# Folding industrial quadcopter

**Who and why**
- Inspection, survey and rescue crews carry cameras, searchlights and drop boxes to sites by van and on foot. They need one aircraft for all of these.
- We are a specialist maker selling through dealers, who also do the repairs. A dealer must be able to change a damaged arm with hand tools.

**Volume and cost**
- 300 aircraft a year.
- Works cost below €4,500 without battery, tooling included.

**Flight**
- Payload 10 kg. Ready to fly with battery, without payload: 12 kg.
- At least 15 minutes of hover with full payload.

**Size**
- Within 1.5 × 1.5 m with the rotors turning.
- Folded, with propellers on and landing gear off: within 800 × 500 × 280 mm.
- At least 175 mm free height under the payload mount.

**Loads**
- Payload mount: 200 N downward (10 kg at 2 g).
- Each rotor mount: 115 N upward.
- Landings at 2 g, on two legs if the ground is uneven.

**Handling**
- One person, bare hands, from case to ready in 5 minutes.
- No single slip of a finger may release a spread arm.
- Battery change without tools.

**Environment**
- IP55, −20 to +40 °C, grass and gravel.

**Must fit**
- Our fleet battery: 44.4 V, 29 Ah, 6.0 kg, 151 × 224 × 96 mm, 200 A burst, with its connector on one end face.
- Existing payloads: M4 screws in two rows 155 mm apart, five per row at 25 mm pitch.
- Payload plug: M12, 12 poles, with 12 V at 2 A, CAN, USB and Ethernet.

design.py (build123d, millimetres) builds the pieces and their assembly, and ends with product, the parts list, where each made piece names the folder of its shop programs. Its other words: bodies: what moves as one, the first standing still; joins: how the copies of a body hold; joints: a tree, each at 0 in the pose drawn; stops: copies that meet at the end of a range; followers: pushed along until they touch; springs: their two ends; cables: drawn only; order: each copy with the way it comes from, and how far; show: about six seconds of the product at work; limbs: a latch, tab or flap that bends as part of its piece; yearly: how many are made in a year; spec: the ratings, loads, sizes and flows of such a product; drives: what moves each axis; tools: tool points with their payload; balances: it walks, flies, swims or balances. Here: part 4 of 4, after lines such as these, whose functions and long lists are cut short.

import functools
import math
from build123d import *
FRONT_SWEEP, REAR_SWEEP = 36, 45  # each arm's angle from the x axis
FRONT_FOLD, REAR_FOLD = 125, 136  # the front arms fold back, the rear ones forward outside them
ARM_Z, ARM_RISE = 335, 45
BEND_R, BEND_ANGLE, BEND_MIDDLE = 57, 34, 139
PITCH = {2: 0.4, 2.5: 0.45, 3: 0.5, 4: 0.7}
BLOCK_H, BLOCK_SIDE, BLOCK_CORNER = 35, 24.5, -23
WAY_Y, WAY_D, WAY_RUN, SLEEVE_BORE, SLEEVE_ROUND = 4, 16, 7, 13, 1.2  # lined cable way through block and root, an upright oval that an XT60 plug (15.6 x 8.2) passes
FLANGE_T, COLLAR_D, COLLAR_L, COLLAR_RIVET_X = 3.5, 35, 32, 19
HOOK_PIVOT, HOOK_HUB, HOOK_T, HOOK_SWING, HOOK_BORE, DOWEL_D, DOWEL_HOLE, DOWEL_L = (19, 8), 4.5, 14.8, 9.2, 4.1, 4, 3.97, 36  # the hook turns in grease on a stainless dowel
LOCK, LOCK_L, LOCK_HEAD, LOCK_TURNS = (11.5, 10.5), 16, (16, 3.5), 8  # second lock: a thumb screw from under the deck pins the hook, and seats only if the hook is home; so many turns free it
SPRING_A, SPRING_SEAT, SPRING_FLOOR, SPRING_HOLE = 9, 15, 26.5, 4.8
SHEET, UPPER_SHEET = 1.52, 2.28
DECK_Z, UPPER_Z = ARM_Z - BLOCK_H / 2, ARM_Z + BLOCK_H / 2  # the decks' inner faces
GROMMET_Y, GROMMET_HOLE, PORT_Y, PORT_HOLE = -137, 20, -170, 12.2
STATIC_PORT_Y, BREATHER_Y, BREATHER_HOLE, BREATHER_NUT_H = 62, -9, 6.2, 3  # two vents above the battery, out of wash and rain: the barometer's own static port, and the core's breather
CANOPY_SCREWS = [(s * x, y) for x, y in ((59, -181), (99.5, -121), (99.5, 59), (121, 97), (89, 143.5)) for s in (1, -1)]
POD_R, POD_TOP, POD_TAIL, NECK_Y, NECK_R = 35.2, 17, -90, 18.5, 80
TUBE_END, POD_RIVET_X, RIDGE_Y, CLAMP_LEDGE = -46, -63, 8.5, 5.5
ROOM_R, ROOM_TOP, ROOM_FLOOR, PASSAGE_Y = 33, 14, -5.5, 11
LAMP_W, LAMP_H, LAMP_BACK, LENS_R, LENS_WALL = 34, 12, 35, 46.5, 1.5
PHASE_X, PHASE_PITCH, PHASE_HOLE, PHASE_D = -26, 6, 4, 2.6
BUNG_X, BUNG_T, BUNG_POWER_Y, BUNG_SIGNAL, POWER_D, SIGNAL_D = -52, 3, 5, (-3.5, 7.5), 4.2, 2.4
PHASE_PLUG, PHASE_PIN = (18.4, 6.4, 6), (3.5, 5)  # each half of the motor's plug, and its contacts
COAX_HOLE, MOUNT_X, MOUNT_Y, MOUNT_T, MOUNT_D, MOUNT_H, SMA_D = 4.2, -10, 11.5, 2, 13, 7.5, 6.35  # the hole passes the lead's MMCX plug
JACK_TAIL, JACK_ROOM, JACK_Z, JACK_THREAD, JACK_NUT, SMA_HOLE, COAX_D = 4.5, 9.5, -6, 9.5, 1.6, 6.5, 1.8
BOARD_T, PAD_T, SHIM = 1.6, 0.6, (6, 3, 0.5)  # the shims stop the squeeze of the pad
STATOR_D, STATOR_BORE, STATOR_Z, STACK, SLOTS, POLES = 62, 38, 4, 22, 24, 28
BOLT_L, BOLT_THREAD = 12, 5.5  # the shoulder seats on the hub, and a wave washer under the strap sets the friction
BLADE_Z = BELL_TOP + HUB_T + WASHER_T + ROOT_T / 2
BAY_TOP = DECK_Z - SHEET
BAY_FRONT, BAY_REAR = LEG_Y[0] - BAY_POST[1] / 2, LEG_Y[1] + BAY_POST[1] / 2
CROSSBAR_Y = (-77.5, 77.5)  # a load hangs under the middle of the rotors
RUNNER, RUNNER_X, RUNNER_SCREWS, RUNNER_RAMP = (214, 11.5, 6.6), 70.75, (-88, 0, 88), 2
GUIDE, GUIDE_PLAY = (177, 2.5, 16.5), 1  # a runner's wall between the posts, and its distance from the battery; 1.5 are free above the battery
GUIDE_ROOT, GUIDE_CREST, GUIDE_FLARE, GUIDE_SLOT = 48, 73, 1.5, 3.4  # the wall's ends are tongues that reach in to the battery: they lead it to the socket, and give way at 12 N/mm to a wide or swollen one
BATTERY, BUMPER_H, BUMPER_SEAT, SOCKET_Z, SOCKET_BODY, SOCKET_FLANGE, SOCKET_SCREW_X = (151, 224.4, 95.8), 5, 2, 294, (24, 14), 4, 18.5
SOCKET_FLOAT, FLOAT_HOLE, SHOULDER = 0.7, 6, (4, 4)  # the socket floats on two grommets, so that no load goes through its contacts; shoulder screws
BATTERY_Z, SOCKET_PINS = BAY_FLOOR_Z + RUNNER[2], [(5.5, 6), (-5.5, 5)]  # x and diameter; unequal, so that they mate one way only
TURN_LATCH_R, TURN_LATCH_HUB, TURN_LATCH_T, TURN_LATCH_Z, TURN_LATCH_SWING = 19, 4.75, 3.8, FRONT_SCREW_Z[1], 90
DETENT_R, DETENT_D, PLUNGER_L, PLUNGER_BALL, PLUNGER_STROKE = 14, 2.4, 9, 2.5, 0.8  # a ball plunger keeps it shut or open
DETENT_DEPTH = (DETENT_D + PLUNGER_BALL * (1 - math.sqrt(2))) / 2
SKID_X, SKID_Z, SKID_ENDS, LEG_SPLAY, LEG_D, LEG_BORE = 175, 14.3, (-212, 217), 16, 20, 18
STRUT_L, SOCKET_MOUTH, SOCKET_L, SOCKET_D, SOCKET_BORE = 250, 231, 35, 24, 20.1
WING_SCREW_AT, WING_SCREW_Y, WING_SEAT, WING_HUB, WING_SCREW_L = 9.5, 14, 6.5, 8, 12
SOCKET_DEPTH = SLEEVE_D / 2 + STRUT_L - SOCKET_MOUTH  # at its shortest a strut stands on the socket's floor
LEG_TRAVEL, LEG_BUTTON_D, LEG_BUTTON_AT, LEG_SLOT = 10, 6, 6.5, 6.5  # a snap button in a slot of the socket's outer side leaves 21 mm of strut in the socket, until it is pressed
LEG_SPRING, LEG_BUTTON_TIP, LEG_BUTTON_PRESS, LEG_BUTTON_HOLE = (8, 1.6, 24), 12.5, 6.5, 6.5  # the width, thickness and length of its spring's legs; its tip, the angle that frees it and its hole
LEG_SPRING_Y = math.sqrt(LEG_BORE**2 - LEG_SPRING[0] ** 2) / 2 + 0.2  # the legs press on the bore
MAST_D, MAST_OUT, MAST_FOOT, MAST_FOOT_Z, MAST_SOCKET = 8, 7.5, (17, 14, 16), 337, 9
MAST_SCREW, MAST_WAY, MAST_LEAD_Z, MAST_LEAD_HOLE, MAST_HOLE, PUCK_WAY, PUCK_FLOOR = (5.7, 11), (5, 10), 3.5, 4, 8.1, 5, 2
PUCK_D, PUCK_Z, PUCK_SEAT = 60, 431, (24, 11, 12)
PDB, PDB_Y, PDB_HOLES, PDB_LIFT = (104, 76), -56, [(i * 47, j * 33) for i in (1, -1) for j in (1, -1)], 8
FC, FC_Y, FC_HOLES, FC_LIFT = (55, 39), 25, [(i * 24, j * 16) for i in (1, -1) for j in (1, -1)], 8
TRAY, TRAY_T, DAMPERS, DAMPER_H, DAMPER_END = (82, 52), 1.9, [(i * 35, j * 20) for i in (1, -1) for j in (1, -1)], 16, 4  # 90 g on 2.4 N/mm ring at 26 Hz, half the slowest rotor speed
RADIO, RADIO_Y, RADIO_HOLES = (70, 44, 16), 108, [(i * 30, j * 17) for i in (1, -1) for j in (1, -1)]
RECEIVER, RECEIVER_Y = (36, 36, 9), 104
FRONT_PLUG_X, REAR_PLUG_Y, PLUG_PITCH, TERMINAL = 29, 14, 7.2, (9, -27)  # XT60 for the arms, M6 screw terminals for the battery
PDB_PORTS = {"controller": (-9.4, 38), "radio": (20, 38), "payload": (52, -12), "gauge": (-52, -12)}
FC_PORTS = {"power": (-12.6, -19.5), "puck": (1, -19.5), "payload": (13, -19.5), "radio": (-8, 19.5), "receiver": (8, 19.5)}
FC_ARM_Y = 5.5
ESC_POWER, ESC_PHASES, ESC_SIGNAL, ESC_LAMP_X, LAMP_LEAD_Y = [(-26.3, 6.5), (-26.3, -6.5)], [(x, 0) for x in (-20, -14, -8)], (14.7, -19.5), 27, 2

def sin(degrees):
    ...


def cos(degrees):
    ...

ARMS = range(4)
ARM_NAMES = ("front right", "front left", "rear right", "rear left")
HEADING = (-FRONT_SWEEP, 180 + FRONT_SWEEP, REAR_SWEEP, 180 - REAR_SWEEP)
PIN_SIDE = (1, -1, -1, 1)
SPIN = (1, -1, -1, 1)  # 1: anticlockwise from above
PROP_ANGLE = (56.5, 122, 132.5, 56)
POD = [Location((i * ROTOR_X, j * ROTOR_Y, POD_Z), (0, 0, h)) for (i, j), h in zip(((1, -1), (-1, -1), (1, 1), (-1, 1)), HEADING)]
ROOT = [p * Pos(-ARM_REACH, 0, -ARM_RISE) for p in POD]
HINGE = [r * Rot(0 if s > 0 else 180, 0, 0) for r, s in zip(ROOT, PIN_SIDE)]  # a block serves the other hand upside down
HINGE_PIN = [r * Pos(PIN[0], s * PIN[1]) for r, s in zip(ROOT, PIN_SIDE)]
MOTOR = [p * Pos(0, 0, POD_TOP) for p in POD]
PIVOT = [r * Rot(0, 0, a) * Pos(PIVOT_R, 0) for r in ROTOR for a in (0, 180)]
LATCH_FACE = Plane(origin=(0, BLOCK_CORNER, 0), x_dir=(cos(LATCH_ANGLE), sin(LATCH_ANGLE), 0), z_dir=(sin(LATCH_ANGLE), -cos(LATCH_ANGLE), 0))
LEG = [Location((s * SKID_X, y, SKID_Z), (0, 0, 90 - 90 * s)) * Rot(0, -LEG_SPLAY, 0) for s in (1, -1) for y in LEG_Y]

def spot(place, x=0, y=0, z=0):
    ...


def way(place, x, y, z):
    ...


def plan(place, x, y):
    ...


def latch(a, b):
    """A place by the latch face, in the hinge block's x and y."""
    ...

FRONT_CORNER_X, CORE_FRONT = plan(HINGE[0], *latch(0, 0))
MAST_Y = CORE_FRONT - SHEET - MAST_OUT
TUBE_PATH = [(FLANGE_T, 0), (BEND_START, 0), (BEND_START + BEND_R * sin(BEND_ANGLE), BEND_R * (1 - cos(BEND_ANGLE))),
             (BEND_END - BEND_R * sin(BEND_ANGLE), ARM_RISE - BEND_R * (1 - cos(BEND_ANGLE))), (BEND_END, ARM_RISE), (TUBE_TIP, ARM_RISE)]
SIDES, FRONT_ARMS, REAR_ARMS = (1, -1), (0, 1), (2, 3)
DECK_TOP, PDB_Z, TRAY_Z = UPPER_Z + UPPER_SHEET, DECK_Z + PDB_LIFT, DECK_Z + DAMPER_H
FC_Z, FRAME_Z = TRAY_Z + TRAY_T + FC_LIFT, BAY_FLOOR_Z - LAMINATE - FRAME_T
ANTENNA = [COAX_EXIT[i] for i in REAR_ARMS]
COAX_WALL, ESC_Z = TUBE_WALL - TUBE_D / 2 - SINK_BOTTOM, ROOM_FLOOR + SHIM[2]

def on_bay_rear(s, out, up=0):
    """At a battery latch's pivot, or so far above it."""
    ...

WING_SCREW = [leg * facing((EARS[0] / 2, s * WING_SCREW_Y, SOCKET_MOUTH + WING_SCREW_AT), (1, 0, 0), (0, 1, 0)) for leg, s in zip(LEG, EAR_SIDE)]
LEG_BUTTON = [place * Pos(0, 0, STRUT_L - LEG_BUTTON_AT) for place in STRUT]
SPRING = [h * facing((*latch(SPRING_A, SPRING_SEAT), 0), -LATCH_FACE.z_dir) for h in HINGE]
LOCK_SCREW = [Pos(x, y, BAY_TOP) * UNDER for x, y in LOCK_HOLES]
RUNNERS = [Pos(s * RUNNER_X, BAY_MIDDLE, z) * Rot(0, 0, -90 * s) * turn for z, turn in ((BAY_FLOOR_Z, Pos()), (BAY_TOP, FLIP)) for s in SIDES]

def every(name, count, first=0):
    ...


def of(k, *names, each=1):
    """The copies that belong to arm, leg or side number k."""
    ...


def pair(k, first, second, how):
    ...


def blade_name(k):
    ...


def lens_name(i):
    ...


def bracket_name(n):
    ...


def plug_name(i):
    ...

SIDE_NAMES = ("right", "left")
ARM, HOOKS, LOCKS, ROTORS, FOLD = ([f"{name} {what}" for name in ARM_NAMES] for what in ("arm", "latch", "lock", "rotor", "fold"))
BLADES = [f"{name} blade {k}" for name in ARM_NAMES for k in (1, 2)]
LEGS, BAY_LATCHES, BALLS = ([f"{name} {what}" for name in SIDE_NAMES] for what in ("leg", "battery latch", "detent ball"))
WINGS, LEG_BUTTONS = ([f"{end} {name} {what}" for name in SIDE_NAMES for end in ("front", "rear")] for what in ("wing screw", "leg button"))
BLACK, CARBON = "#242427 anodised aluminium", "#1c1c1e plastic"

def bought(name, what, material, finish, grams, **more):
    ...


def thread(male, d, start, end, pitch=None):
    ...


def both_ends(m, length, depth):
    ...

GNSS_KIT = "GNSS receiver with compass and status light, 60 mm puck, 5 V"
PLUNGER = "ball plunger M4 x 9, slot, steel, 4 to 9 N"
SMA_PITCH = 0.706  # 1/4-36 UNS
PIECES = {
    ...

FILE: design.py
    **bought("Lock screw", "flat knurled screw DIN 653 M4 x 16 with locking patch, stainless, blackened", "stainless steel 303", "blackened steel", 7.1, threads=[thread(True, 4, (0, 0, 0), (0, 0, -LOCK_L))]),
    **bought("Balance putty", "two-part epoxy balancing putty for rotors, 155 C", "filled epoxy", "blue plastic", 0.13),
    **bought("Static hose", "silicone hose 3 x 5, 82 long", "silicone", "white rubber", 1.2),
    **bought("Block dowel", "dowel pin ISO 2338, 3 m6 x 6, stainless", "stainless steel 304", "stainless steel", 0.33),
    **bought("Latch stop", "dowel pin ISO 2338, 3 m6 x 8, stainless", "stainless steel 304", "stainless steel", 0.44),
    **bought("Latch plunger", PLUNGER, "mild steel", "blackened steel", 0.67, threads=[thread(True, 4, (0, 0, -PLUNGER_L), (0, 0, 0))]),
    **bought("Latch ball", PLUNGER, "hardened steel", "hardened steel", 0.064),
    **bought("Hinge seal", "O-ring 21.2 x 1.8, EPDM, 50 Shore A", "rubber EPDM", "black rubber", 0.21),
    **bought("Phase socket", "keyed three-pole motor socket with solder pins for reflow, 3.5 mm gold contacts, 60 A", "PA9T with gold-plated brass contacts", "yellow plastic", 2.5),
    **bought("Phase plug", "keyed three-pole motor plug, angled, 3.5 mm gold contacts, 60 A", "PA6 with gold-plated brass contacts", "yellow plastic", 3),
    **bought("Breather", "pressure vent M6 x 0.75 with ePTFE membrane and seal, IP67", "PA6", "black plastic", 0.6, threads=[thread(True, 6, (0, 0, 0), (0, 0, 7), 0.75)]),
    **bought("Breather nut", "panel nut M6 x 0.75, 10 across flats", "PA6", "black plastic", 0.2, threads=[thread(False, 6, (0, 0, 0), (0, 0, BREATHER_NUT_H), 0.75)]),
    **bought("Socket grommet", "silicone grommet for a 6 mm hole, 4 mm bore, 1.5 mm panel, 40 Shore A", "silicone", "black rubber", 0.17),
    **{name: entry for one in ("Collar rivet", "Pod rivet") for name, entry in bought(one, "sealed blind rivet 3.2 x 9.5, grip 3.5 to 5, black aluminium", "aluminium AlMg3.5", BLACK, 0.45, set=True).items()},
    **bought("Blade washer", "ptfe washer M6, 6.4 x 12 x 0.8", "PTFE", "black plastic", 0.14),
    **bought("Blade bolt", "low-head shoulder screw 6 x 12, M4 with locking patch, 12.9", "alloy steel 12.9", "blackened steel", 3.8, threads=[thread(True, 4, (0, 0, -BOLT_L), (0, 0, -BOLT_L - BOLT_THREAD))]),
    **{name: entry for one in ("Latch screw", "Socket screw")
       for name, entry in bought(one, "shoulder screw 4 x 4, M3, 12.9", "alloy steel 12.9", "blackened steel", 1.5, threads=[thread(True, 3, (0, 0, -SHOULDER[1]), (0, 0, -SHOULDER[1] - 5))]).items()},
    **bought("Wing screw", "T-head thumb screw M4 x 12 with locking patch, stainless", "stainless steel 304", "stainless steel", 8, threads=[thread(True, 4, (0, 0, 0), (0, 0, -WING_SCREW_L))]),
    **bought("Deck post", "hexagon standoff M3 x 35, female-female, 5.5 across flats, aluminium", "aluminium", BLACK, 1.8, threads=both_ends(3, BLOCK_H, 10)),
    **bought("Board post", "brass hexagon standoff M3 x 8, tapped through", "brass", "brass", 1.41, threads=both_ends(3, PDB_LIFT, PDB_LIFT / 2)),
    **bought("Tray post", "brass hexagon standoff M2.5 x 8, tapped through", "brass", "brass", 1.2, threads=both_ends(2.5, FC_LIFT, FC_LIFT / 2)),
    **bought("Damper", "silicone gel mount 8 x 16, two tapped M3 ends, 0.6 N/mm", "silicone gel", "grey rubber", 1.8, threads=both_ends(3, DAMPER_H, DAMPER_END)),
    **bought("Grommet", "rubber grommet for a 20 mm hole, 20 x 15, 1.5 mm panel", "rubber", "black rubber", 1.9, flexible=True),
    **bought("Coax grommet", "slit silicone grommet for a 4.2 mm hole, 1.8 mm cable", "silicone", "black rubber", 0.08),
    **bought("Phase grommet", "silicone grommet for a 4 mm hole, 2.6 mm cable, 3 mm wall", "silicone", "black rubber", 0.06),
    **bought("Mast grommet", "silicone grommet for a 4 mm hole, 2.4 mm cable, 1.5 mm panel", "silicone", "black rubber", 0.05),
    **bought("Controller shim", "shim ring 3 x 6 x 0.5, steel, DIN 988", "steel", "steel", 0.083),
    **bought("Blanking plug", "silicone blanking plug for a 4.2 mm hole", "silicone", "black rubber", 0.1),
    **bought("Battery bumper", "silicone foot 10 x 5, 40 Shore A, with moulded-in steel washer, screw hole M2.5", "silicone", "black rubber", 0.4),
    **bought("Strut", "carbon fibre tube 20 x 18, cut to 250, chamfered at one end and drilled 6.5", "carbon fibre", CARBON, 23),
    **bought("Skid", "carbon fibre tube 20 x 18, 423 long", "carbon fibre", CARBON, 39),
    **bought("Mast", "carbon fibre tube 8 x 6, 85 long", "carbon fibre", CARBON, 2.9),
    **bought("Battery", "smart lithium battery 12S, 44.4 V, 29 Ah, 200 A burst, in a keyed case with fuse, protection board, thermistor, power button and gauge", "lithium pouch cells in a PC-ABS case", "#1c1c1e plastic", 6000),
    **bought("Battery socket", "polarised anti-spark battery panel connector, 2 + 4 poles, 60 V, 100 A, 200 A burst", "PA6 with brass inserts and gold-plated copper contacts", "black plastic", 38,
             threads=[thread(False, 3, (s * SOCKET_SCREW_X, 0, 0), (s * SOCKET_SCREW_X, 0, -SOCKET_FLANGE)) for s in SIDES]),
    **bought("Payload socket", "sealed panel socket M12, 12 poles, 30 V, 1.5 A a pole", "brass, nickel plated", "nickel", 9, threads=[thread(True, 12, (0, 0, 0), (0, 0, 8), 1)]),
    **bought("Payload socket nut", "panel nut M12 x 1, 15 across flats", "brass, nickel plated", "nickel", 2, threads=[thread(False, 12, (0, 0, 0), (0, 0, 3), 1)]),
    **bought("Radio", "video and control radio with Ethernet and serial ports, 15 km, 12 V, 8 W", "aluminium", BLACK, 74, threads=[thread(False, 3, (x, y, 0), (x, y, 6)) for x, y in RADIO_HOLES]),
    **bought("Second receiver", "GNSS receiver module with patch antenna, 5 V", "ABS", "grey plastic", 18),
    **bought("GNSS puck", GNSS_KIT, "ABS", "#2b2b2e plastic", 36),
    **bought("Puck light", GNSS_KIT, "PC", "white plastic", 1),
    **bought("Antenna jack", "SMA bulkhead jack on RG178 cable, with an MMCX plug", "brass", "gold", 3, threads=[thread(True, SMA_D, (0, 0, 0), (0, 0, -JACK_THREAD), SMA_PITCH)]),
    **bought("Jack nut", "SMA panel nut 1/4-36, 8 across flats", "brass", "blackened steel", 0.3, threads=[thread(False, SMA_D, (0, 0, 0), (0, 0, JACK_NUT), SMA_PITCH)]),
    **bought("Antenna", "rod antenna 2.4 GHz, 110 mm, SMA", "TPE", "#1c1c1e plastic", 9, threads=[thread(False, SMA_D, (0, 0, 0), (0, 0, -7), SMA_PITCH)]),
}

# ================================================================ Bodies and joints
BODIES = {"frame": ["Lower deck-1"], "battery": ["Battery-1"]}
for i in ARMS:
    BODIES[ARM[i]] = [*of(i, "Arm root", "Root sleeve", "Arm tube", "Cable bung", "Pod rivet", "Pod body", "Heat sink", "Thermal pad", "Speed controller", "Phase socket", "Phase plug", "Lamp board"),
                      *of(i, "Stator post", "Stator", "Windings", "Preload washer", "Upper bearing outer", "Lower bearing outer"),
                      *of(i, "Hinge bush", "Collar rivet", "Controller shim", "Controller screw", "Case screw", each=2), *of(i, "Phase grommet", each=3), *of(i, "Clamp screw", "Motor screw", each=4), lens_name(i), plug_name(i)]
    if i in REAR_ARMS:
        BODIES[ARM[i]] += of(i - 2, "Antenna mount", "Antenna jack", "Jack nut", "Antenna") + of(i - 2, "Mount screw", each=2)
    BODIES[HOOKS[i]] = of(i, "Latch hook")
    BODIES[LOCKS[i]] = of(i, "Lock screw")
    BODIES[ROTORS[i]] = [*of(i, "Bell", "Flux ring", "Magnets", "Balance putty", "Motor shaft", "Shaft circlip", "Upper bearing inner", "Lower bearing inner", "Hub", "Hub strap"), *of(i, "Blade bolt", "Blade spring", each=2), *of(i, "Hub screw", "Blade washer", each=4)]
    BODIES[WINGS[i]] = of(i, "Wing screw")
for k, name in enumerate(BLADES):
    BODIES[name] = [blade_name(k), *of(k, "Blade bush")]
for k in range(2):
    BODIES[LEGS[k]] = of(k, "Skid") + of(k, "Tee", "Strut", "Leg button", "Foot", each=2)
    BODIES[BAY_LATCHES[k]] = of(k, "Turn latch")
    BODIES[BALLS[k]] = of(k, "Latch ball")

JOINS = [["Mast-1", "Mast foot-1", "glue"], ["Mast-1", "Puck seat-1", "glue"], ["Mast grommet-1", "Front panel-1", "press"]]
JOINS += [["GNSS puck-1", "Puck seat-1", "glue"], ["Second receiver-1", "Upper deck-1", "glue"]]  # acrylic foam tape, which a thread cuts
JOINS += [[blade_name(k), *of(k, "Blade bush"), "overmould"] for k in range(len(BLADES))] + [[*of(k, "Latch stop"), *of(2 * k + 1, "Bay post"), "press"] for k in range(2)]
JOINS += [["Hose cap-1", "Breather-1", "glue"], ["Hose cap-2", "Flight controller-1", "glue"], *[["Static hose-1", hose_cap, "press"] for hose_cap in every("Hose cap", 2)]]
CORE_SIDES = [*every("Side wall", 2), *every("Shoulder wall", 2), *every("Hinge block", 4), "Front panel-1", "Rear panel-1"]
JOINS += [[side, deck, "glue"] for side in CORE_SIDES for deck in ("Lower deck-1", "Upper deck-1")]  # silicone sealant, which peels for service; screws and tabs hold
for i in range(4):
    JOINS += [pair(i, "Block dowel", "Hinge block", "press"), pair(i, "Phase socket", "Speed controller", "solder"), pair(i, "Phase plug", "Phase socket", "press"), pair(i, "Leg button", "Strut", "snap"),
              pair(i, "Hook dowel", "Hinge block", "press"), pair(i, "Arm tube", "Arm root", "glue"), pair(i, "Lamp board", "Heat sink", "glue"), *[[lens_name(i), seat, "glue"] for seat in of(i, "Heat sink", "Pod body")],
              pair(i, "Block sleeve", "Hinge block", "glue"), pair(i, "Root sleeve", "Arm root", "glue"), [plug_name(i), *of(i, "Heat sink"), "press"],
              pair(i, "Stator", "Stator post", "glue"), pair(i, "Lower bearing outer", "Stator post", "glue"), pair(i, "Upper bearing outer", "Stator post", "glue"),
              pair(i, "Upper bearing inner", "Motor shaft", "press"), pair(i, "Lower bearing inner", "Motor shaft", "glue"),
              pair(i, "Magnets", "Flux ring", "glue"), pair(i, "Balance putty", "Flux ring", "glue"), pair(i, "Bell", "Flux ring", "glue"), pair(i, "Motor shaft", "Bell", "press"),
              *[[bush, *of(i, "Arm root"), "press"] for bush in of(i, "Hinge bush", each=2)],
              pair(i, "Strut", "Tee", "glue"), [*of(i, "Tee"), *of(i // 2, "Skid"), "glue"], [*of(i, "Foot"), *of(i // 2, "Skid"), "press"],
              pair(i, "Cable bung", "Arm tube", "press"), *[[grommet, *of(i, "Pod body"), "press"] for grommet in of(i, "Phase grommet", each=3)]]
    JOINS += [pair(i, *faces, "glue") for faces in (("Pod body", "Heat sink"), ("Arm tube", "Heat sink"), ("Arm tube", "Pod body"), ("Stator post", "Pod body"))]  # liquid gasket, which parts for service; the screws and the rivet hold

BLADE_LAG, BLADE_LEAD, WING_TURNS = 90, 117, math.ceil(WING_SCREW_L / PITCH[4])
FOLDS = (FRONT_FOLD, FRONT_FOLD, REAR_FOLD, REAR_FOLD)
GUIDE_SWING = math.degrees(GUIDE_PLAY / (GUIDE_CREST - GUIDE_ROOT))


def stowed(i):
    """The hub stands across the arm; the front blades point along it to the body, the rear ones away from it."""
    inward = 1 if i in FRONT_ARMS else -1
    return {ROTORS[i]: SPIN[i] * ((90 - PROP_ANGLE[i] + HEADING[i] + 90) % 180 - 90), **{BLADES[2 * i + k]: 90 * inward * side * across(i) for k, side in enumerate(SIDES)}}


def across(i):
    """1 if the first blade then lies on the arm's left, -1 if on its right."""
    return 1 if (90 - PROP_ANGLE[i] + HEADING[i] + 90) % 360 < 180 else -1


def unlatched(i):
    return {LOCKS[i]: 360 * LOCK_TURNS, HOOKS[i]: HOOK_SWING}


def hinge(name, on, moves, place, sense=1, **more):
    return {"name": name, "type": "hinge", "on": on, "moves": moves, "at": spot(place), "axis": way(place, 0, 0, sense), **more}


JOINTS = []
for i in ARMS:  # the hook locks a spread arm, and the lock screw the hook; the drag of the clamped fork keeps the arm anywhere else
    first = {**stowed(i - 2), **unlatched(i - 2), FOLD[i - 2]: FRONT_FOLD} if i in REAR_ARMS else {}
    JOINTS += [{**hinge(LOCKS[i], "frame", LOCKS[i], LOCK_SCREW[i]), "type": "screw", "pitch": PITCH[4], "range": [0, 360 * math.ceil(LOCK_L / PITCH[4])], "comes_out": True},
               hinge(HOOKS[i], "frame", HOOKS[i], HINGE[i] * Pos(*latch(*HOOK_PIVOT)), range=[0, HOOK_SWING], after={LOCKS[i]: 360 * LOCK_TURNS}),
               hinge(FOLD[i], "frame", ARM[i], HINGE_PIN[i], PIN_SIDE[i], range=[0, FOLDS[i]], after={**first, **stowed(i), **unlatched(i)}, holds_by=[*of(2 * i, "Hinge bush"), *of(i, "Hinge block")]),
               hinge(ROTORS[i], ARM[i], ROTORS[i], MOTOR[i], SPIN[i]),
               *[hinge(BLADES[k], ROTORS[i], BLADES[k], PIVOT[k] * Pos(0, 0, BLADE_Z), range=sorted((-SPIN[i] * BLADE_LAG, SPIN[i] * BLADE_LEAD)), holds_by=[f"Blade washer-{2 * k + 2}", *of(k, "Blade bush")]) for k in (2 * i, 2 * i + 1)]]
for k, s in enumerate(SIDES):
    JOINTS += [{"name": LEGS[k], "type": "slide", "on": "frame", "moves": LEGS[k], "at": spot(LEG[2 * k], z=SOCKET_MOUTH), "axis": way(LEG[2 * k], 0, 0, -1), "range": [0, SOCKET_DEPTH + 2],
                "after": dict.fromkeys(WINGS[2 * k:2 * k + 2], 360) | dict.fromkeys(LEG_BUTTONS[2 * k:2 * k + 2], LEG_BUTTON_PRESS),
                "comes_out": True, "lifted": True, "holds_by": [bracket_name(2 * k), *of(2 * k, "Strut")]},  # both sockets clamp
               *[{**hinge(WINGS[n], "frame", WINGS[n], WING_SCREW[n]), "type": "screw", "pitch": PITCH[4], "range": [0, 360 * WING_TURNS], "comes_out": True} for n in (2 * k, 2 * k + 1)],
               hinge(BAY_LATCHES[k], "frame", BAY_LATCHES[k], on_bay_rear(s, 0), s, range=[0, TURN_LATCH_SWING], holds_by=of(k, "Latch ball", "Turn latch")),
               {**hinge(BALLS[k], "frame", BALLS[k], on_bay_rear(s, 0, DETENT_R), -1), "type": "slide", "range": [DETENT_DEPTH - PLUNGER_STROKE, DETENT_DEPTH]}]
JOINTS.append({"name": "battery", "type": "slide", "on": "frame", "moves": "battery", "at": [0, BAY_REAR, BATTERY_Z], "axis": [0, 1, 0], "range": [0, BATTERY[1]], "after": dict.fromkeys(BAY_LATCHES, TURN_LATCH_SWING), "comes_out": True,
               "holds_by": ["Turn latch-1", "Battery-1"]})


# ================================================================ Order of assembly
ABOVE, BELOW, AHEAD, BEHIND = [0, 0, 1], [0, 0, -1], [0, -1, 0], [0, 1, 0]


def put(copies, side=None, travel=40, **more):
    return {"put": [copies] if isinstance(copies, str) else copies, **({"from": side, "travel": travel} if side else {}), **more}


def group(name, side, travel, *steps, **more):
    """Builds these aside, then puts them in as one."""
    return [{"group": name, "steps": list(steps)}, put("@" + name, side, travel, **more)]


def hinge_steps(i):
    """The hook is greased and pinned first. The root comes in beside it, and is pushed across until its barb lies in the hook and its knuckle in line with the fork."""
    out, face = way(ROOT[i], 1, 0, 0), way(HINGE[i], *LATCH_FACE.z_dir)
    upper, lower = of(i, "Hinge bush", each=2)
    return group(f"{ARM_NAMES[i]} hinge", ABOVE, 60,
                 put(of(i, "Hinge block")), put(of(i, "Hinge seal", "Block sleeve"), out, 10), put(of(i, "Latch spring"), face, 30), put(of(i, "Latch hook"), face, 25),
                 put(of(i, "Hook dowel"), ABOVE), put(of(i, "Block dowel"), BELOW, 10),
                 *group(f"{ARM_NAMES[i]} root", None, 0, put(of(i, "Arm root")), put(of(i, "Root sleeve"), out, 40), put(upper, ABOVE, 20), put(lower, BELOW, 20), path=[[2.9 * v for v in face], [30 * v for v in out]]),
                 put(of(i, "Hinge pin"), ABOVE, 45), put(of(i, "Hinge washer"), BELOW, 10), put(of(i, "Hinge nut"), BELOW, 10))


def arm_steps(i):
    """The finished bell is spun on a balancing machine and trimmed with putty to 1.5 g mm (G6.3 at 5,800 rpm).
    The controller comes with its socket reflowed, its power pair soldered on, and tested: plug first, the pair goes down the tube and through the hinge. The phase leads are long enough to be plugged in with the pod open."""
    out, name = way(ROOT[i], 1, 0, 0), ARM_NAMES[i]
    antenna = group(f"{name} antenna", BELOW, 20, put(of(i - 2, "Antenna mount")), put(of(i - 2, "Antenna jack"), ABOVE, 20), put(of(i - 2, "Jack nut"), BELOW, 15), put(of(i - 2, "Antenna"), BELOW, 15)) + [put(of(i - 2, "Mount screw", each=2), BELOW, 12)]
    return [*group(f"{name} arm", out, 40,
                   put(of(i, "Pod body")), put(of(i, "Phase grommet", each=3), ABOVE, 8), put(of(i, "Stator post"), ABOVE, 10), put(of(i, "Motor screw", each=4), BELOW, 25), put(of(i, "Preload washer"), ABOVE, 15),
                   put(of(i, "Lower bearing outer", "Lower bearing inner"), BELOW, 25), put(of(i, "Stator", "Windings"), ABOVE, 25),
                   *group(f"{name} bell", ABOVE, 35, put(of(i, "Flux ring")), put(of(i, "Magnets"), ABOVE, 30), put(of(i, "Bell"), ABOVE, 10), put(of(i, "Motor shaft"), ABOVE, 45),
                          put(of(i, "Upper bearing outer", "Upper bearing inner"), BELOW, 35), put(of(i, "Balance putty"), BELOW, 10)),
                   put(of(i, "Shaft circlip"), BELOW, 20), *group(f"{name} tube", BELOW, 30, put(of(i, "Arm tube")), put(of(i, "Cable bung"), out, 15)), put(of(i, "Pod rivet"), ABOVE, 12),
                   *group(f"{name} heat sink", BELOW, 25, put(of(i, "Heat sink")), put(of(i, "Thermal pad"), ABOVE, 10), put(of(i, "Controller shim", each=2), ABOVE, 10),
                          *group(f"{name} controller", ABOVE, 10, put(of(i, "Speed controller")), put(of(i, "Phase socket"), ABOVE, 10)), put(of(i, "Controller screw", each=2), ABOVE, 15), put(of(i, "Phase plug"), ABOVE, 10),
                          put(of(i, "Lamp board"), out, 20), put(lens_name(i), out, 15)),
                   put(of(i, "Case screw", each=2), BELOW, 25), put(of(i, "Clamp screw", each=4), ABOVE, 25), put(plug_name(i), BELOW, 8), *antenna * (i in REAR_ARMS)),
            *[put(rivet, way(ROOT[i], 0, s, 0), 12) for rivet, s in zip(of(i, "Collar rivet", each=2), SIDES)]]


def propeller_steps(i):
    """Blades are paired by their moment about the bush. Each rotor is then run up on its arm, and the heavy blade's tip is sanded until 5 g mm are left: 0.4 N and 0.06 mm at the pod as it passes the arm's 43 Hz."""
    washers = of(i, "Blade washer", each=4)
    return [put(of(i, "Hub"), ABOVE, 10), put(of(i, "Hub screw", each=4), ABOVE, 20), put(washers[::2], ABOVE, 15),
            *[step for k in (2 * i, 2 * i + 1) for step in group(BLADES[k], ABOVE, 25, put(of(k, "Blade bush")), put(blade_name(k), ABOVE, 10))], put(washers[1::2], ABOVE, 10),
            put(of(i, "Blade spring", each=2), ABOVE, 10), put(of(i, "Hub strap"), ABOVE, 10), put(of(i, "Blade bolt", each=2), ABOVE, 20)]


def bay_side_steps(k):
    out, back = [SIDES[k], 0, 0], [-SIDES[k], 0, 0]
    return group(f"{SIDE_NAMES[k]} bay side", ABOVE, 20, put(of(2 * k + 1, "Bay post")), put(of(k, "Latch plunger", "Latch ball"), BEHIND, 15), put(of(k, "Latch stop"), BEHIND, 10),
                 put(of(k, "Bay side"), out, 10), put(of(2 * k, "Bay post"), back, 10), put(of(k, "Bay side screw", each=4), out, 12),
                 put([bracket_name(2 * k), bracket_name(2 * k + 1)], out, 10), put(of(k, "Bracket screw", each=4), back, 25))


def leg_steps(k):
    up, (front, rear), (toe, back) = way(LEG[2 * k], 0, 0, 1), of(k, "Tee", each=2), of(k, "Foot", each=2)
    return [*group(LEGS[k], [-v for v in up], SOCKET_DEPTH + 5, put(of(k, "Skid")), put(front, AHEAD, 125), put(rear, BEHIND, 140), put(toe, AHEAD, 35), put(back, BEHIND, 35), put(of(k, "Strut", each=2), up, 35),
                   put(of(k, "Leg button", each=2), up, 50)),
            put(of(k, "Wing screw", each=2), way(WING_SCREW[2 * k], 0, 0, 1), 18)]


ORDER = [
    put("Lower deck-1"), put("Grommet-1", BELOW, 10), put("Payload socket-1", BELOW, 15), put("Payload socket nut-1", ABOVE, 15),
    put(every("Breather", 2), BELOW, 15), put(every("Breather nut", 2), ABOVE, 15), put("Hose cap-1", ABOVE, 10),
    put(every("Deck post", 8) + every("Board post", 4) + every("Damper", 4) + ["Radio-1"], ABOVE, 10),
    put(every("Deck post screw", 8) + every("Board screw", 4) + every("Damper screw", 4) + every("Radio screw", 4), BELOW, 12),
    put(every("Runner", 2, 2), BELOW, 10), put(every("Upper runner screw", 6), ABOVE, 45),
    *[step for i in ARMS for step in hinge_steps(i)], put(every("Block screw", 16), BELOW, 15),
    *group("bay", BELOW, 30, put("Payload frame-1"), put("Bay floor-1", ABOVE, 10), put(every("Runner", 2), ABOVE, 10), put(every("Lower runner screw", 6), BELOW, 15),
           *bay_side_steps(0), *bay_side_steps(1), put(every("Bay floor screw", 8), BELOW, 20),
           *group("bay front", AHEAD, 30, put("Bay front-1"), put(every("Nut strip", 2), AHEAD, 10), put(every("Battery bumper", 4), BEHIND, 10), put(every("Bumper screw", 4), BEHIND, 12),
                  put(every("Socket grommet", 2), AHEAD, 8), put("Battery socket-1", BEHIND, 30), put(every("Socket screw", 2), AHEAD, 30)),
           put(every("Bay front screw", 4), AHEAD, 12), put("Bay nose-1", AHEAD, 30), put(every("Nose screw", 4) + ["Nose middle screw-1"], AHEAD, 40), put("Nose nut-1", BEHIND, 10)),
    put(every("Bay top screw", 8), ABOVE, 45),
    put("Power board-1", ABOVE, 45), put(every("Board screw", 4, 4), ABOVE, 40),
    *group("flight controller", ABOVE, 40, put("Tray-1"), put(every("Tray post", 4), ABOVE, 10), put(every("Tray screw", 4), BELOW, 10), put("Flight controller-1", ABOVE, 10), put(every("Tray screw", 4, 4), ABOVE, 10),
           put("Hose cap-2", ABOVE, 10)),
    put(every("Damper screw", 4, 4), ABOVE, 35), put("Static hose-1", ABOVE, 10),
    put(every("Fold stop", 2) + every("Shoulder wall", 2), ABOVE, 40), *[put(of(i, "Wall screw"), way(HINGE[i], 0, 1, 0), 12) for i in ARMS], put(every("Side wall", 2), ABOVE, 40),
    put("Upper deck-1", ABOVE, 10), put(every("Deck post screw", 8, 8) + every("Block screw", 16, 16), ABOVE, 15), put("Second receiver-1", ABOVE, 10),
    # the puck's crimped contacts go down the mast on the bench, and click into their plug behind the panel
    *group("mast", AHEAD, 15, put("Front panel-1"), put("Mast grommet-1", BEHIND, 8), put("Mast foot-1", AHEAD, 10), put(every("Mast screw", 2), BEHIND, 10), put("Mast-1", ABOVE, 15),
           put("Puck seat-1", ABOVE, 15), put(["GNSS puck-1", "Puck light-1"], ABOVE, 10)),
    put("Rear panel-1", BEHIND, 10),
    *[put(of(i, name, each=each), way(HINGE[i], *LATCH_FACE.z_dir), 12) for i in ARMS for name, each in (("Keeper", 1), ("Keeper screw", 2))], put(every("Lock screw", 4), BELOW, LOCK_L + 4),
    *[step for i in ARMS for step in arm_steps(i)],
    put("Gasket-1", ABOVE, 25), {"put": ["Canopy-1"], "path": [[0, 0, 22], [0, 400, 0]]}, put(every("Canopy screw", len(CANOPY_SCREWS)), ABOVE, 25),
    *leg_steps(0), *leg_steps(1),
    *[step for i in ARMS for step in propeller_steps(i)],
    put("Battery-1", BEHIND, BATTERY[1] + 10), put(every("Turn latch", 2), BEHIND, 10), put(every("Latch screw", 2), BEHIND, 15),
]


# ================================================================ Cables
def station(body, point, heading, place=Location()):
    return [body, spot(place, *point), way(place, *heading)]


def cable(d, colour, *stations):
    return {"d": d, "finish": f"{colour} rubber", "through": list(stations)}


def in_core(*points):
    return [station("frame", point, heading) for point, heading in points]


def slack_loop(i, y, z, start, level):
    """One turn in the core, which draws tighter as the arm folds; it begins at an angle and a level, and ends as high as the way."""
    s, ((x0, y0), end) = SIDES[i % 2], LOOPS[i in REAR_ARMS]
    radius, angles = LOOP_R - s * PIN_SIDE[i] * y, [*range(start, end - 44, 90), end]
    return in_core(*[((s * (x0 + radius * cos(a)), y0 + radius * sin(a), level + (ARM_Z - level) * (a - start) / (end - start) + z), (-s * sin(a), cos(a), 0)) for a in angles])


def along_arm(i, y, z, start, level):
    """From the slack loop, through the hinge and up the bent tube; y and z from the middle of the way."""
    side, rising = PIN_SIDE[i], (cos(BEND_ANGLE), 0, sin(BEND_ANGLE))
    way_y, (_, first, low, high, end, _) = side * (WAY_Y + y), TUBE_PATH
    return [*slack_loop(i, y, z, start, level), *[station(body, (x, way_y, z), (1, 0, 0), ROOT[i]) for body, x in (("frame", -30), ("frame", -4), (ARM[i], 3))],
            station(ARM[i], (COLLAR_RIVET_X, side * (y + 1.5), z), (1, -0.1 * side, 0), ROOT[i]),
            station(ARM[i], (first[0], side * y, z), (1, 0, 0), ROOT[i]), *[station(ARM[i], (x - z * rising[2], side * y, h + z * rising[0]), rising, ROOT[i]) for x, h in (low, high)],
            station(ARM[i], (end[0], side * y, ARM_RISE + z), (1, 0, 0), ROOT[i])]


def through_bung(i, y, z):
    return [station(ARM[i], (x, y, z), (1, 0, 0), POD[i]) for x in (BUNG_X - 1, BUNG_X + BUNG_T + 1)]


LOOP_R, LOOP_RISE = 20, 10  # 46 mm to spare before the bend is under three diameters
LOOPS = [(plan(HINGE[0], -47, WAY_Y + LOOP_R), 630 - FRONT_SWEEP), ((61, 66), 360)]  # middle and last angle, front and rear
BATTERY_D, LAMP_D, ETHERNET_D, GUARD_D = 6.3, 1.4, 3, 12
PHASE_LOOP_R, PHASE_LOOP_Z = 10, (2.6, 5.4, 8.2)
PDB_TOP, FC_TOP, ESC_TOP = PDB_Z + BOARD_T, FC_Z + BOARD_T, ESC_Z + BOARD_T
PORT = {name: (x, PDB_Y + y, PDB_TOP + 2) for name, (x, y) in PDB_PORTS.items()}
FC_PORT = {name: (x, FC_Y + y, FC_TOP + 2) for name, (x, y) in FC_PORTS.items()}
RIGHT, LEFT, SOCKET_TOP_Z, PORT_TOP, RADIO_FRONT = (1, 0, 0), (-1, 0, 0), SOCKET_Z + SOCKET_BODY[1] / 2, BAY_TOP + 11, RADIO_Y - RADIO[1] / 2

CABLES = [cable(BATTERY_D, colour, *in_core(((s * 3.4, GROMMET_Y - 1, SOCKET_TOP_Z), ABOVE), ((s * 3.4, GROMMET_Y - 1, DECK_Z - 1), ABOVE), ((s * 5, GROMMET_Y + 20, PDB_TOP + 9), BEHIND),
                                            ((s * TERMINAL[0], PDB_Y + TERMINAL[1], PDB_TOP + 5), BEHIND))) for s, colour in zip(SIDES, ("black", "red"))]
for i in ARMS:
    s, front = SIDES[i % 2], i in FRONT_ARMS
    for pole, colour, (x, y) in zip(SIDES, ("red", "black"), ESC_POWER):
        pin_off, z = pole * PLUG_PITCH / 2, pole * 2.4
        plug = [((s * FRONT_PLUG_X + pin_off, PDB_Y - PDB[1] / 2, PDB_TOP + 4), AHEAD)] if front else [((s * PDB[0] / 2, PDB_Y + REAR_PLUG_Y + s * pin_off, PDB_TOP + 4), (s, 0, 0)), ((s * 76, -10, ARM_Z - LOOP_RISE + z), BEHIND)]
        CABLES.append(cable(POWER_D, colour, *in_core(*plug), *along_arm(i, 0, z, 180 if front else 0, ARM_Z - LOOP_RISE), station(ARM[i], (POD_TAIL, 0, z), RIGHT, POD[i]),
                            *through_bung(i, pole * BUNG_POWER_Y, 0), station(ARM[i], (x, y, ESC_TOP + POWER_D / 2), RIGHT, POD[i])))
    plug = [((s * FC[0] / 2, FC_Y + (-1 if front else 1) * FC_ARM_Y, FC_TOP + 2), (s, 0, 0))] + [((s * 42, -20, 346), AHEAD)] * front
    CABLES.append(cable(SIGNAL_D, "grey", *in_core(*plug), *along_arm(i, -4 * PIN_SIDE[i], 0, 180 if front else -90, ARM_Z + LOOP_RISE), station(ARM[i], (POD_TAIL, -5, 4), RIGHT, POD[i]), *through_bung(i, *BUNG_SIGNAL),
                        station(ARM[i], (-30, -9, 9), (1, -0.5, 0.2), POD[i]), station(ARM[i], (-12, -19, 11), RIGHT, POD[i]), station(ARM[i], (6, ESC_SIGNAL[1], 11), RIGHT, POD[i]),
                        station(ARM[i], (*ESC_SIGNAL, ESC_TOP + 4), BELOW, POD[i])))
    for k, (x, y), z in zip((-1, 0, 1), ESC_PHASES, PHASE_LOOP_Z):  # a tied loop, about 120 mm long, lets the heat sink lie beside the pod
        loop = [((PHASE_X, k * PHASE_PITCH, POD_TOP + STATOR_Z - 2.4), BELOW), ((PHASE_X, k * PHASE_PITCH, ROOM_TOP), BELOW), ((PHASE_X + 12, -PHASE_LOOP_R + 2 * k, z), RIGHT), ((16, -PHASE_LOOP_R, z), RIGHT),
                ((16 + PHASE_LOOP_R, 0, z), BEHIND), ((16, PHASE_LOOP_R, z), LEFT), ((x + 8, y + PHASE_PLUG[1] / 2 + 8, z), LEFT), ((x, y + PHASE_PLUG[1] / 2, ESC_TOP + 1.5 * PHASE_PLUG[2]), AHEAD)]
        CABLES.append(cable(PHASE_D, "black", *[station(ARM[i], point, heading, POD[i]) for point, heading in loop]))
    CABLES.append(cable(GUARD_D, "black", *along_arm(i, 0, 0, 180 if front else 0, ARM_Z - LOOP_RISE)[-11:-4]))  # a springy spiral guard, tied in the root: it bends round the knuckle in an arc, and pushes the leads back in
    for pole, colour in zip(SIDES, ("red", "black")):
        CABLES.append(cable(LAMP_D, colour, *[station(ARM[i], (x, pole * LAMP_LEAD_Y, ESC_TOP + LAMP_D / 2), RIGHT, POD[i]) for x in (ESC_LAMP_X, LAMP_BACK)]))
    if not front:
        CABLES.append(cable(COAX_D, "brown", *in_core(((s * 22, RADIO_FRONT - 4, DECK_Z + 7), AHEAD)), *along_arm(i, 4 * PIN_SIDE[i], 0, -180, DECK_Z + 4),
                            station(ARM[i], (POD_TAIL, 4, -4), RIGHT, POD[i]), station(ARM[i], (POD_RIVET_X - 7, 0, -5), RIGHT, POD[i]), station(ARM[i], (POD_RIVET_X, 0, -12), BELOW, POD[i]),
                            station(ARM[i], (0, 0, JACK_Z + JACK_TAIL), BELOW, ANTENNA[i - 2])))
CABLES += [cable(SIGNAL_D, "grey", *in_core(*points)) for points in (
    [((0, GROMMET_Y + 5, SOCKET_TOP_Z), ABOVE), ((0, GROMMET_Y + 5, DECK_Z - 2), ABOVE), ((0, GROMMET_Y + 14, DECK_Z + 6), BEHIND), ((-30, -110, DECK_Z + 4), LEFT), ((-66, -84, DECK_Z + 8), BEHIND), (PORT["gauge"], RIGHT)],
    [(PORT["controller"], BEHIND), (FC_PORT["power"], BEHIND)],
    [(PORT["radio"], BEHIND), ((20, 2, DECK_Z + 4), BEHIND), ((12, RADIO_FRONT, DECK_Z + 5), BEHIND)],
    [(PORT["payload"], RIGHT), ((66, -84, DECK_Z + 20), AHEAD), ((20, -140, 347), (-1, -1, 0)), ((1.5, PORT_Y, PORT_TOP), BELOW)],
    [(FC_PORT["payload"], AHEAD), ((10, -30, 349), AHEAD), ((6, -145, 348), AHEAD), ((-1.5, PORT_Y, PORT_TOP), BELOW)],
    [(FC_PORT["radio"], BEHIND), ((-8, RADIO_FRONT, DECK_Z + 8), BEHIND)],
    [(FC_PORT["receiver"], BEHIND), ((8, 74, DECK_TOP + 3), BEHIND), ((8, RECEIVER_Y - RECEIVER[1] / 2, DECK_TOP + 2.5), BEHIND)],
    [(FC_PORT["puck"], AHEAD), ((-5, -30, 349), AHEAD), ((-7, -150, 346), AHEAD), *[((0, CORE_FRONT + y, MAST_FOOT_Z + MAST_LEAD_Z), AHEAD) for y in (4, -SHEET)],
     ((0, MAST_Y, MAST_FOOT_Z + MAST_LEAD_Z + MAST_OUT), ABOVE), ((0, MAST_Y, PUCK_Z), ABOVE)],
)]
CABLES.append(cable(ETHERNET_D, "blue", *in_core(((0, PORT_Y + 2, PORT_TOP), ABOVE), ((-14, -156, 340), (-1, 1, 0)), ((-21, -130, 331), (0, 1, -0.5)), ((-18, -98, DECK_Z + 2.5), BEHIND),
                                                 ((-18, 40, DECK_Z + 2.5), BEHIND), ((-14, RADIO_FRONT, DECK_Z + 4), BEHIND))))

SHOW = [{"light": True, "seconds": 0.4}, {"move": dict.fromkeys(ROTORS, 2160), "seconds": 2.6, "steady": True},
        {"move": {name: value + 2160 * (name in ROTORS) for i in ARMS for name, value in stowed(i).items()}, "seconds": 0.8},
        {"move": dict.fromkeys(LOCKS, 360 * LOCK_TURNS), "seconds": 0.4}, {"move": dict.fromkeys(HOOKS, HOOK_SWING), "seconds": 0.2},
        {"move": {FOLD[i]: FRONT_FOLD for i in FRONT_ARMS}, "seconds": 1}, {"move": {FOLD[i]: REAR_FOLD for i in REAR_ARMS}, "seconds": 1}]

product = {
    "name": "HEQ E2 folding industrial quadcopter",
    "yearly": 300,
    "pieces": PIECES,
    "bodies": BODIES,
    "joins": JOINS,
    "joints": JOINTS,
    "stops": [{"joint": FOLD[i], "at": FOLDS[i], "between": of(i, "Arm root", "Fold stop" if i in FRONT_ARMS else "Hinge block")} for i in ARMS]
    + [{"joint": HOOKS[i], "at": 0, "between": [*of(i, "Latch hook"), "Front panel-1" if i in FRONT_ARMS else "Rear panel-1"]} for i in ARMS]
    + [{"joint": BAY_LATCHES[k], "at": at, "between": of(k, "Turn latch", "Latch stop")} for k in range(2) for at in (0, TURN_LATCH_SWING)],
    "followers": [{"joint": BALLS[k], "between": of(k, "Latch ball", "Turn latch"), "toward": -1} for k in range(2)],
    "limbs": [{"name": LEG_BUTTONS[n], "of": f"Leg button-{n + 1}", "box": [[-LEG_D / 2, 0, -LEG_SPRING[2]], [LEG_D / 2, LEG_D, LEG_BUTTON_AT]],
               "at": spot(LEG_BUTTON[n], 0, LEG_SPRING_Y - LEG_SPRING[1] / 2, -LEG_SPRING[2]), "axis": way(LEG_BUTTON[n], 1, 0, 0), "range": [0, LEG_BUTTON_PRESS]} for n in range(4)]
    + [{"name": f"runner {n + 1} tongue {k + 1}", "of": f"Runner-{n + 1}", "box": [[x, y, z] for x, y, z in zip(sorted((s * (GUIDE_ROOT + 2), s * (GUIDE[0] / 2 + 1))), (RUNNER[1] / 2 - GUIDE_PLAY, RUNNER[1]), (0, GUIDE[2]))],
        "at": spot(place, s * GUIDE_ROOT, (RUNNER[1] + GUIDE[1]) / 2), "axis": way(place, 0, 0, s), "range": [0, GUIDE_SWING]} for n, place in enumerate(RUNNERS) for k, s in enumerate(SIDES)],
    "springs": [{"copy": f"Latch spring-{i + 1}", "from": ["frame", spot(SPRING[i], z=SPRING_FLOOR - SPRING_SEAT)], "to": [HOOKS[i], spot(SPRING[i])]} for i in ARMS],
    "drives": [{"joint": ROTORS[i], "by": of(i, "Stator", "Magnets"), "rated": 1.9, "peak": 3, "speed": 34800} for i in ARMS],  # 64 N a rotor at the rated torque, 102 N at the peak
    "tools": [{"on": "Payload frame-1", "at": [0, sum(CROSSBAR_Y) / 2, FRAME_Z], "payload_kg": 10}],
    "balances": True,
    # 44.4 V, 82 A in a loaded hover, 200 A peak: battery (its button and protection board switch it), socket, 8 AWG pair, M6 terminals for 250 A, shunt on the power board, four XT60, 12 AWG pairs,
    # speed controllers (each holds itself to 50 A by its shunt, backs off when hot, and stops braking above 54 V), a plug and three phase leads to each stator
    # 12 V, 4 A: converter on the power board, to the radio alone
    # 12 V, 2 A: a second converter there, through a fuse to the payload socket, so that no fault of a payload reaches the radio
    # 5 V, 3 A: converter on the power board, to the flight controller and from it to both GNSS receivers
    # 12 V, 0.3 A in each pod: converter on the speed controller, for its gate driver and the lamp
    # Signals: the flight controller commands each speed controller by its own lead, which is also the kill line; it reads the shunt, the battery's gauge, the receivers, the radio and the payload
    # Buses: the barometer is on the flight controller's own SPI, the compass has an I2C to itself, and the battery's gauge lies behind a buffer that drops a stuck line from the shunt's I2C
    # Payload socket: 12 V on four poles, CAN and the service USB to the flight controller, and the camera's video over Ethernet to the radio
    "cables": CABLES,
    "order": ORDER,
    "show": SHOW,
    "spec": {"size": [None, None, 453], "grams": 12000, "volts": 44.4, "ip": 55,  # the boards' lacquer and the sealant in the core's upright seams and grommets are not drawn
             "loads": [{"on": "Payload frame-1", "newtons": 200, "way": BELOW}, {"on": "Pod body-1", "newtons": 115, "way": ABOVE, "at": spot(MOTOR[0])}]},  # 10 kg at 2 g; the peak thrust of this class of rotor
}
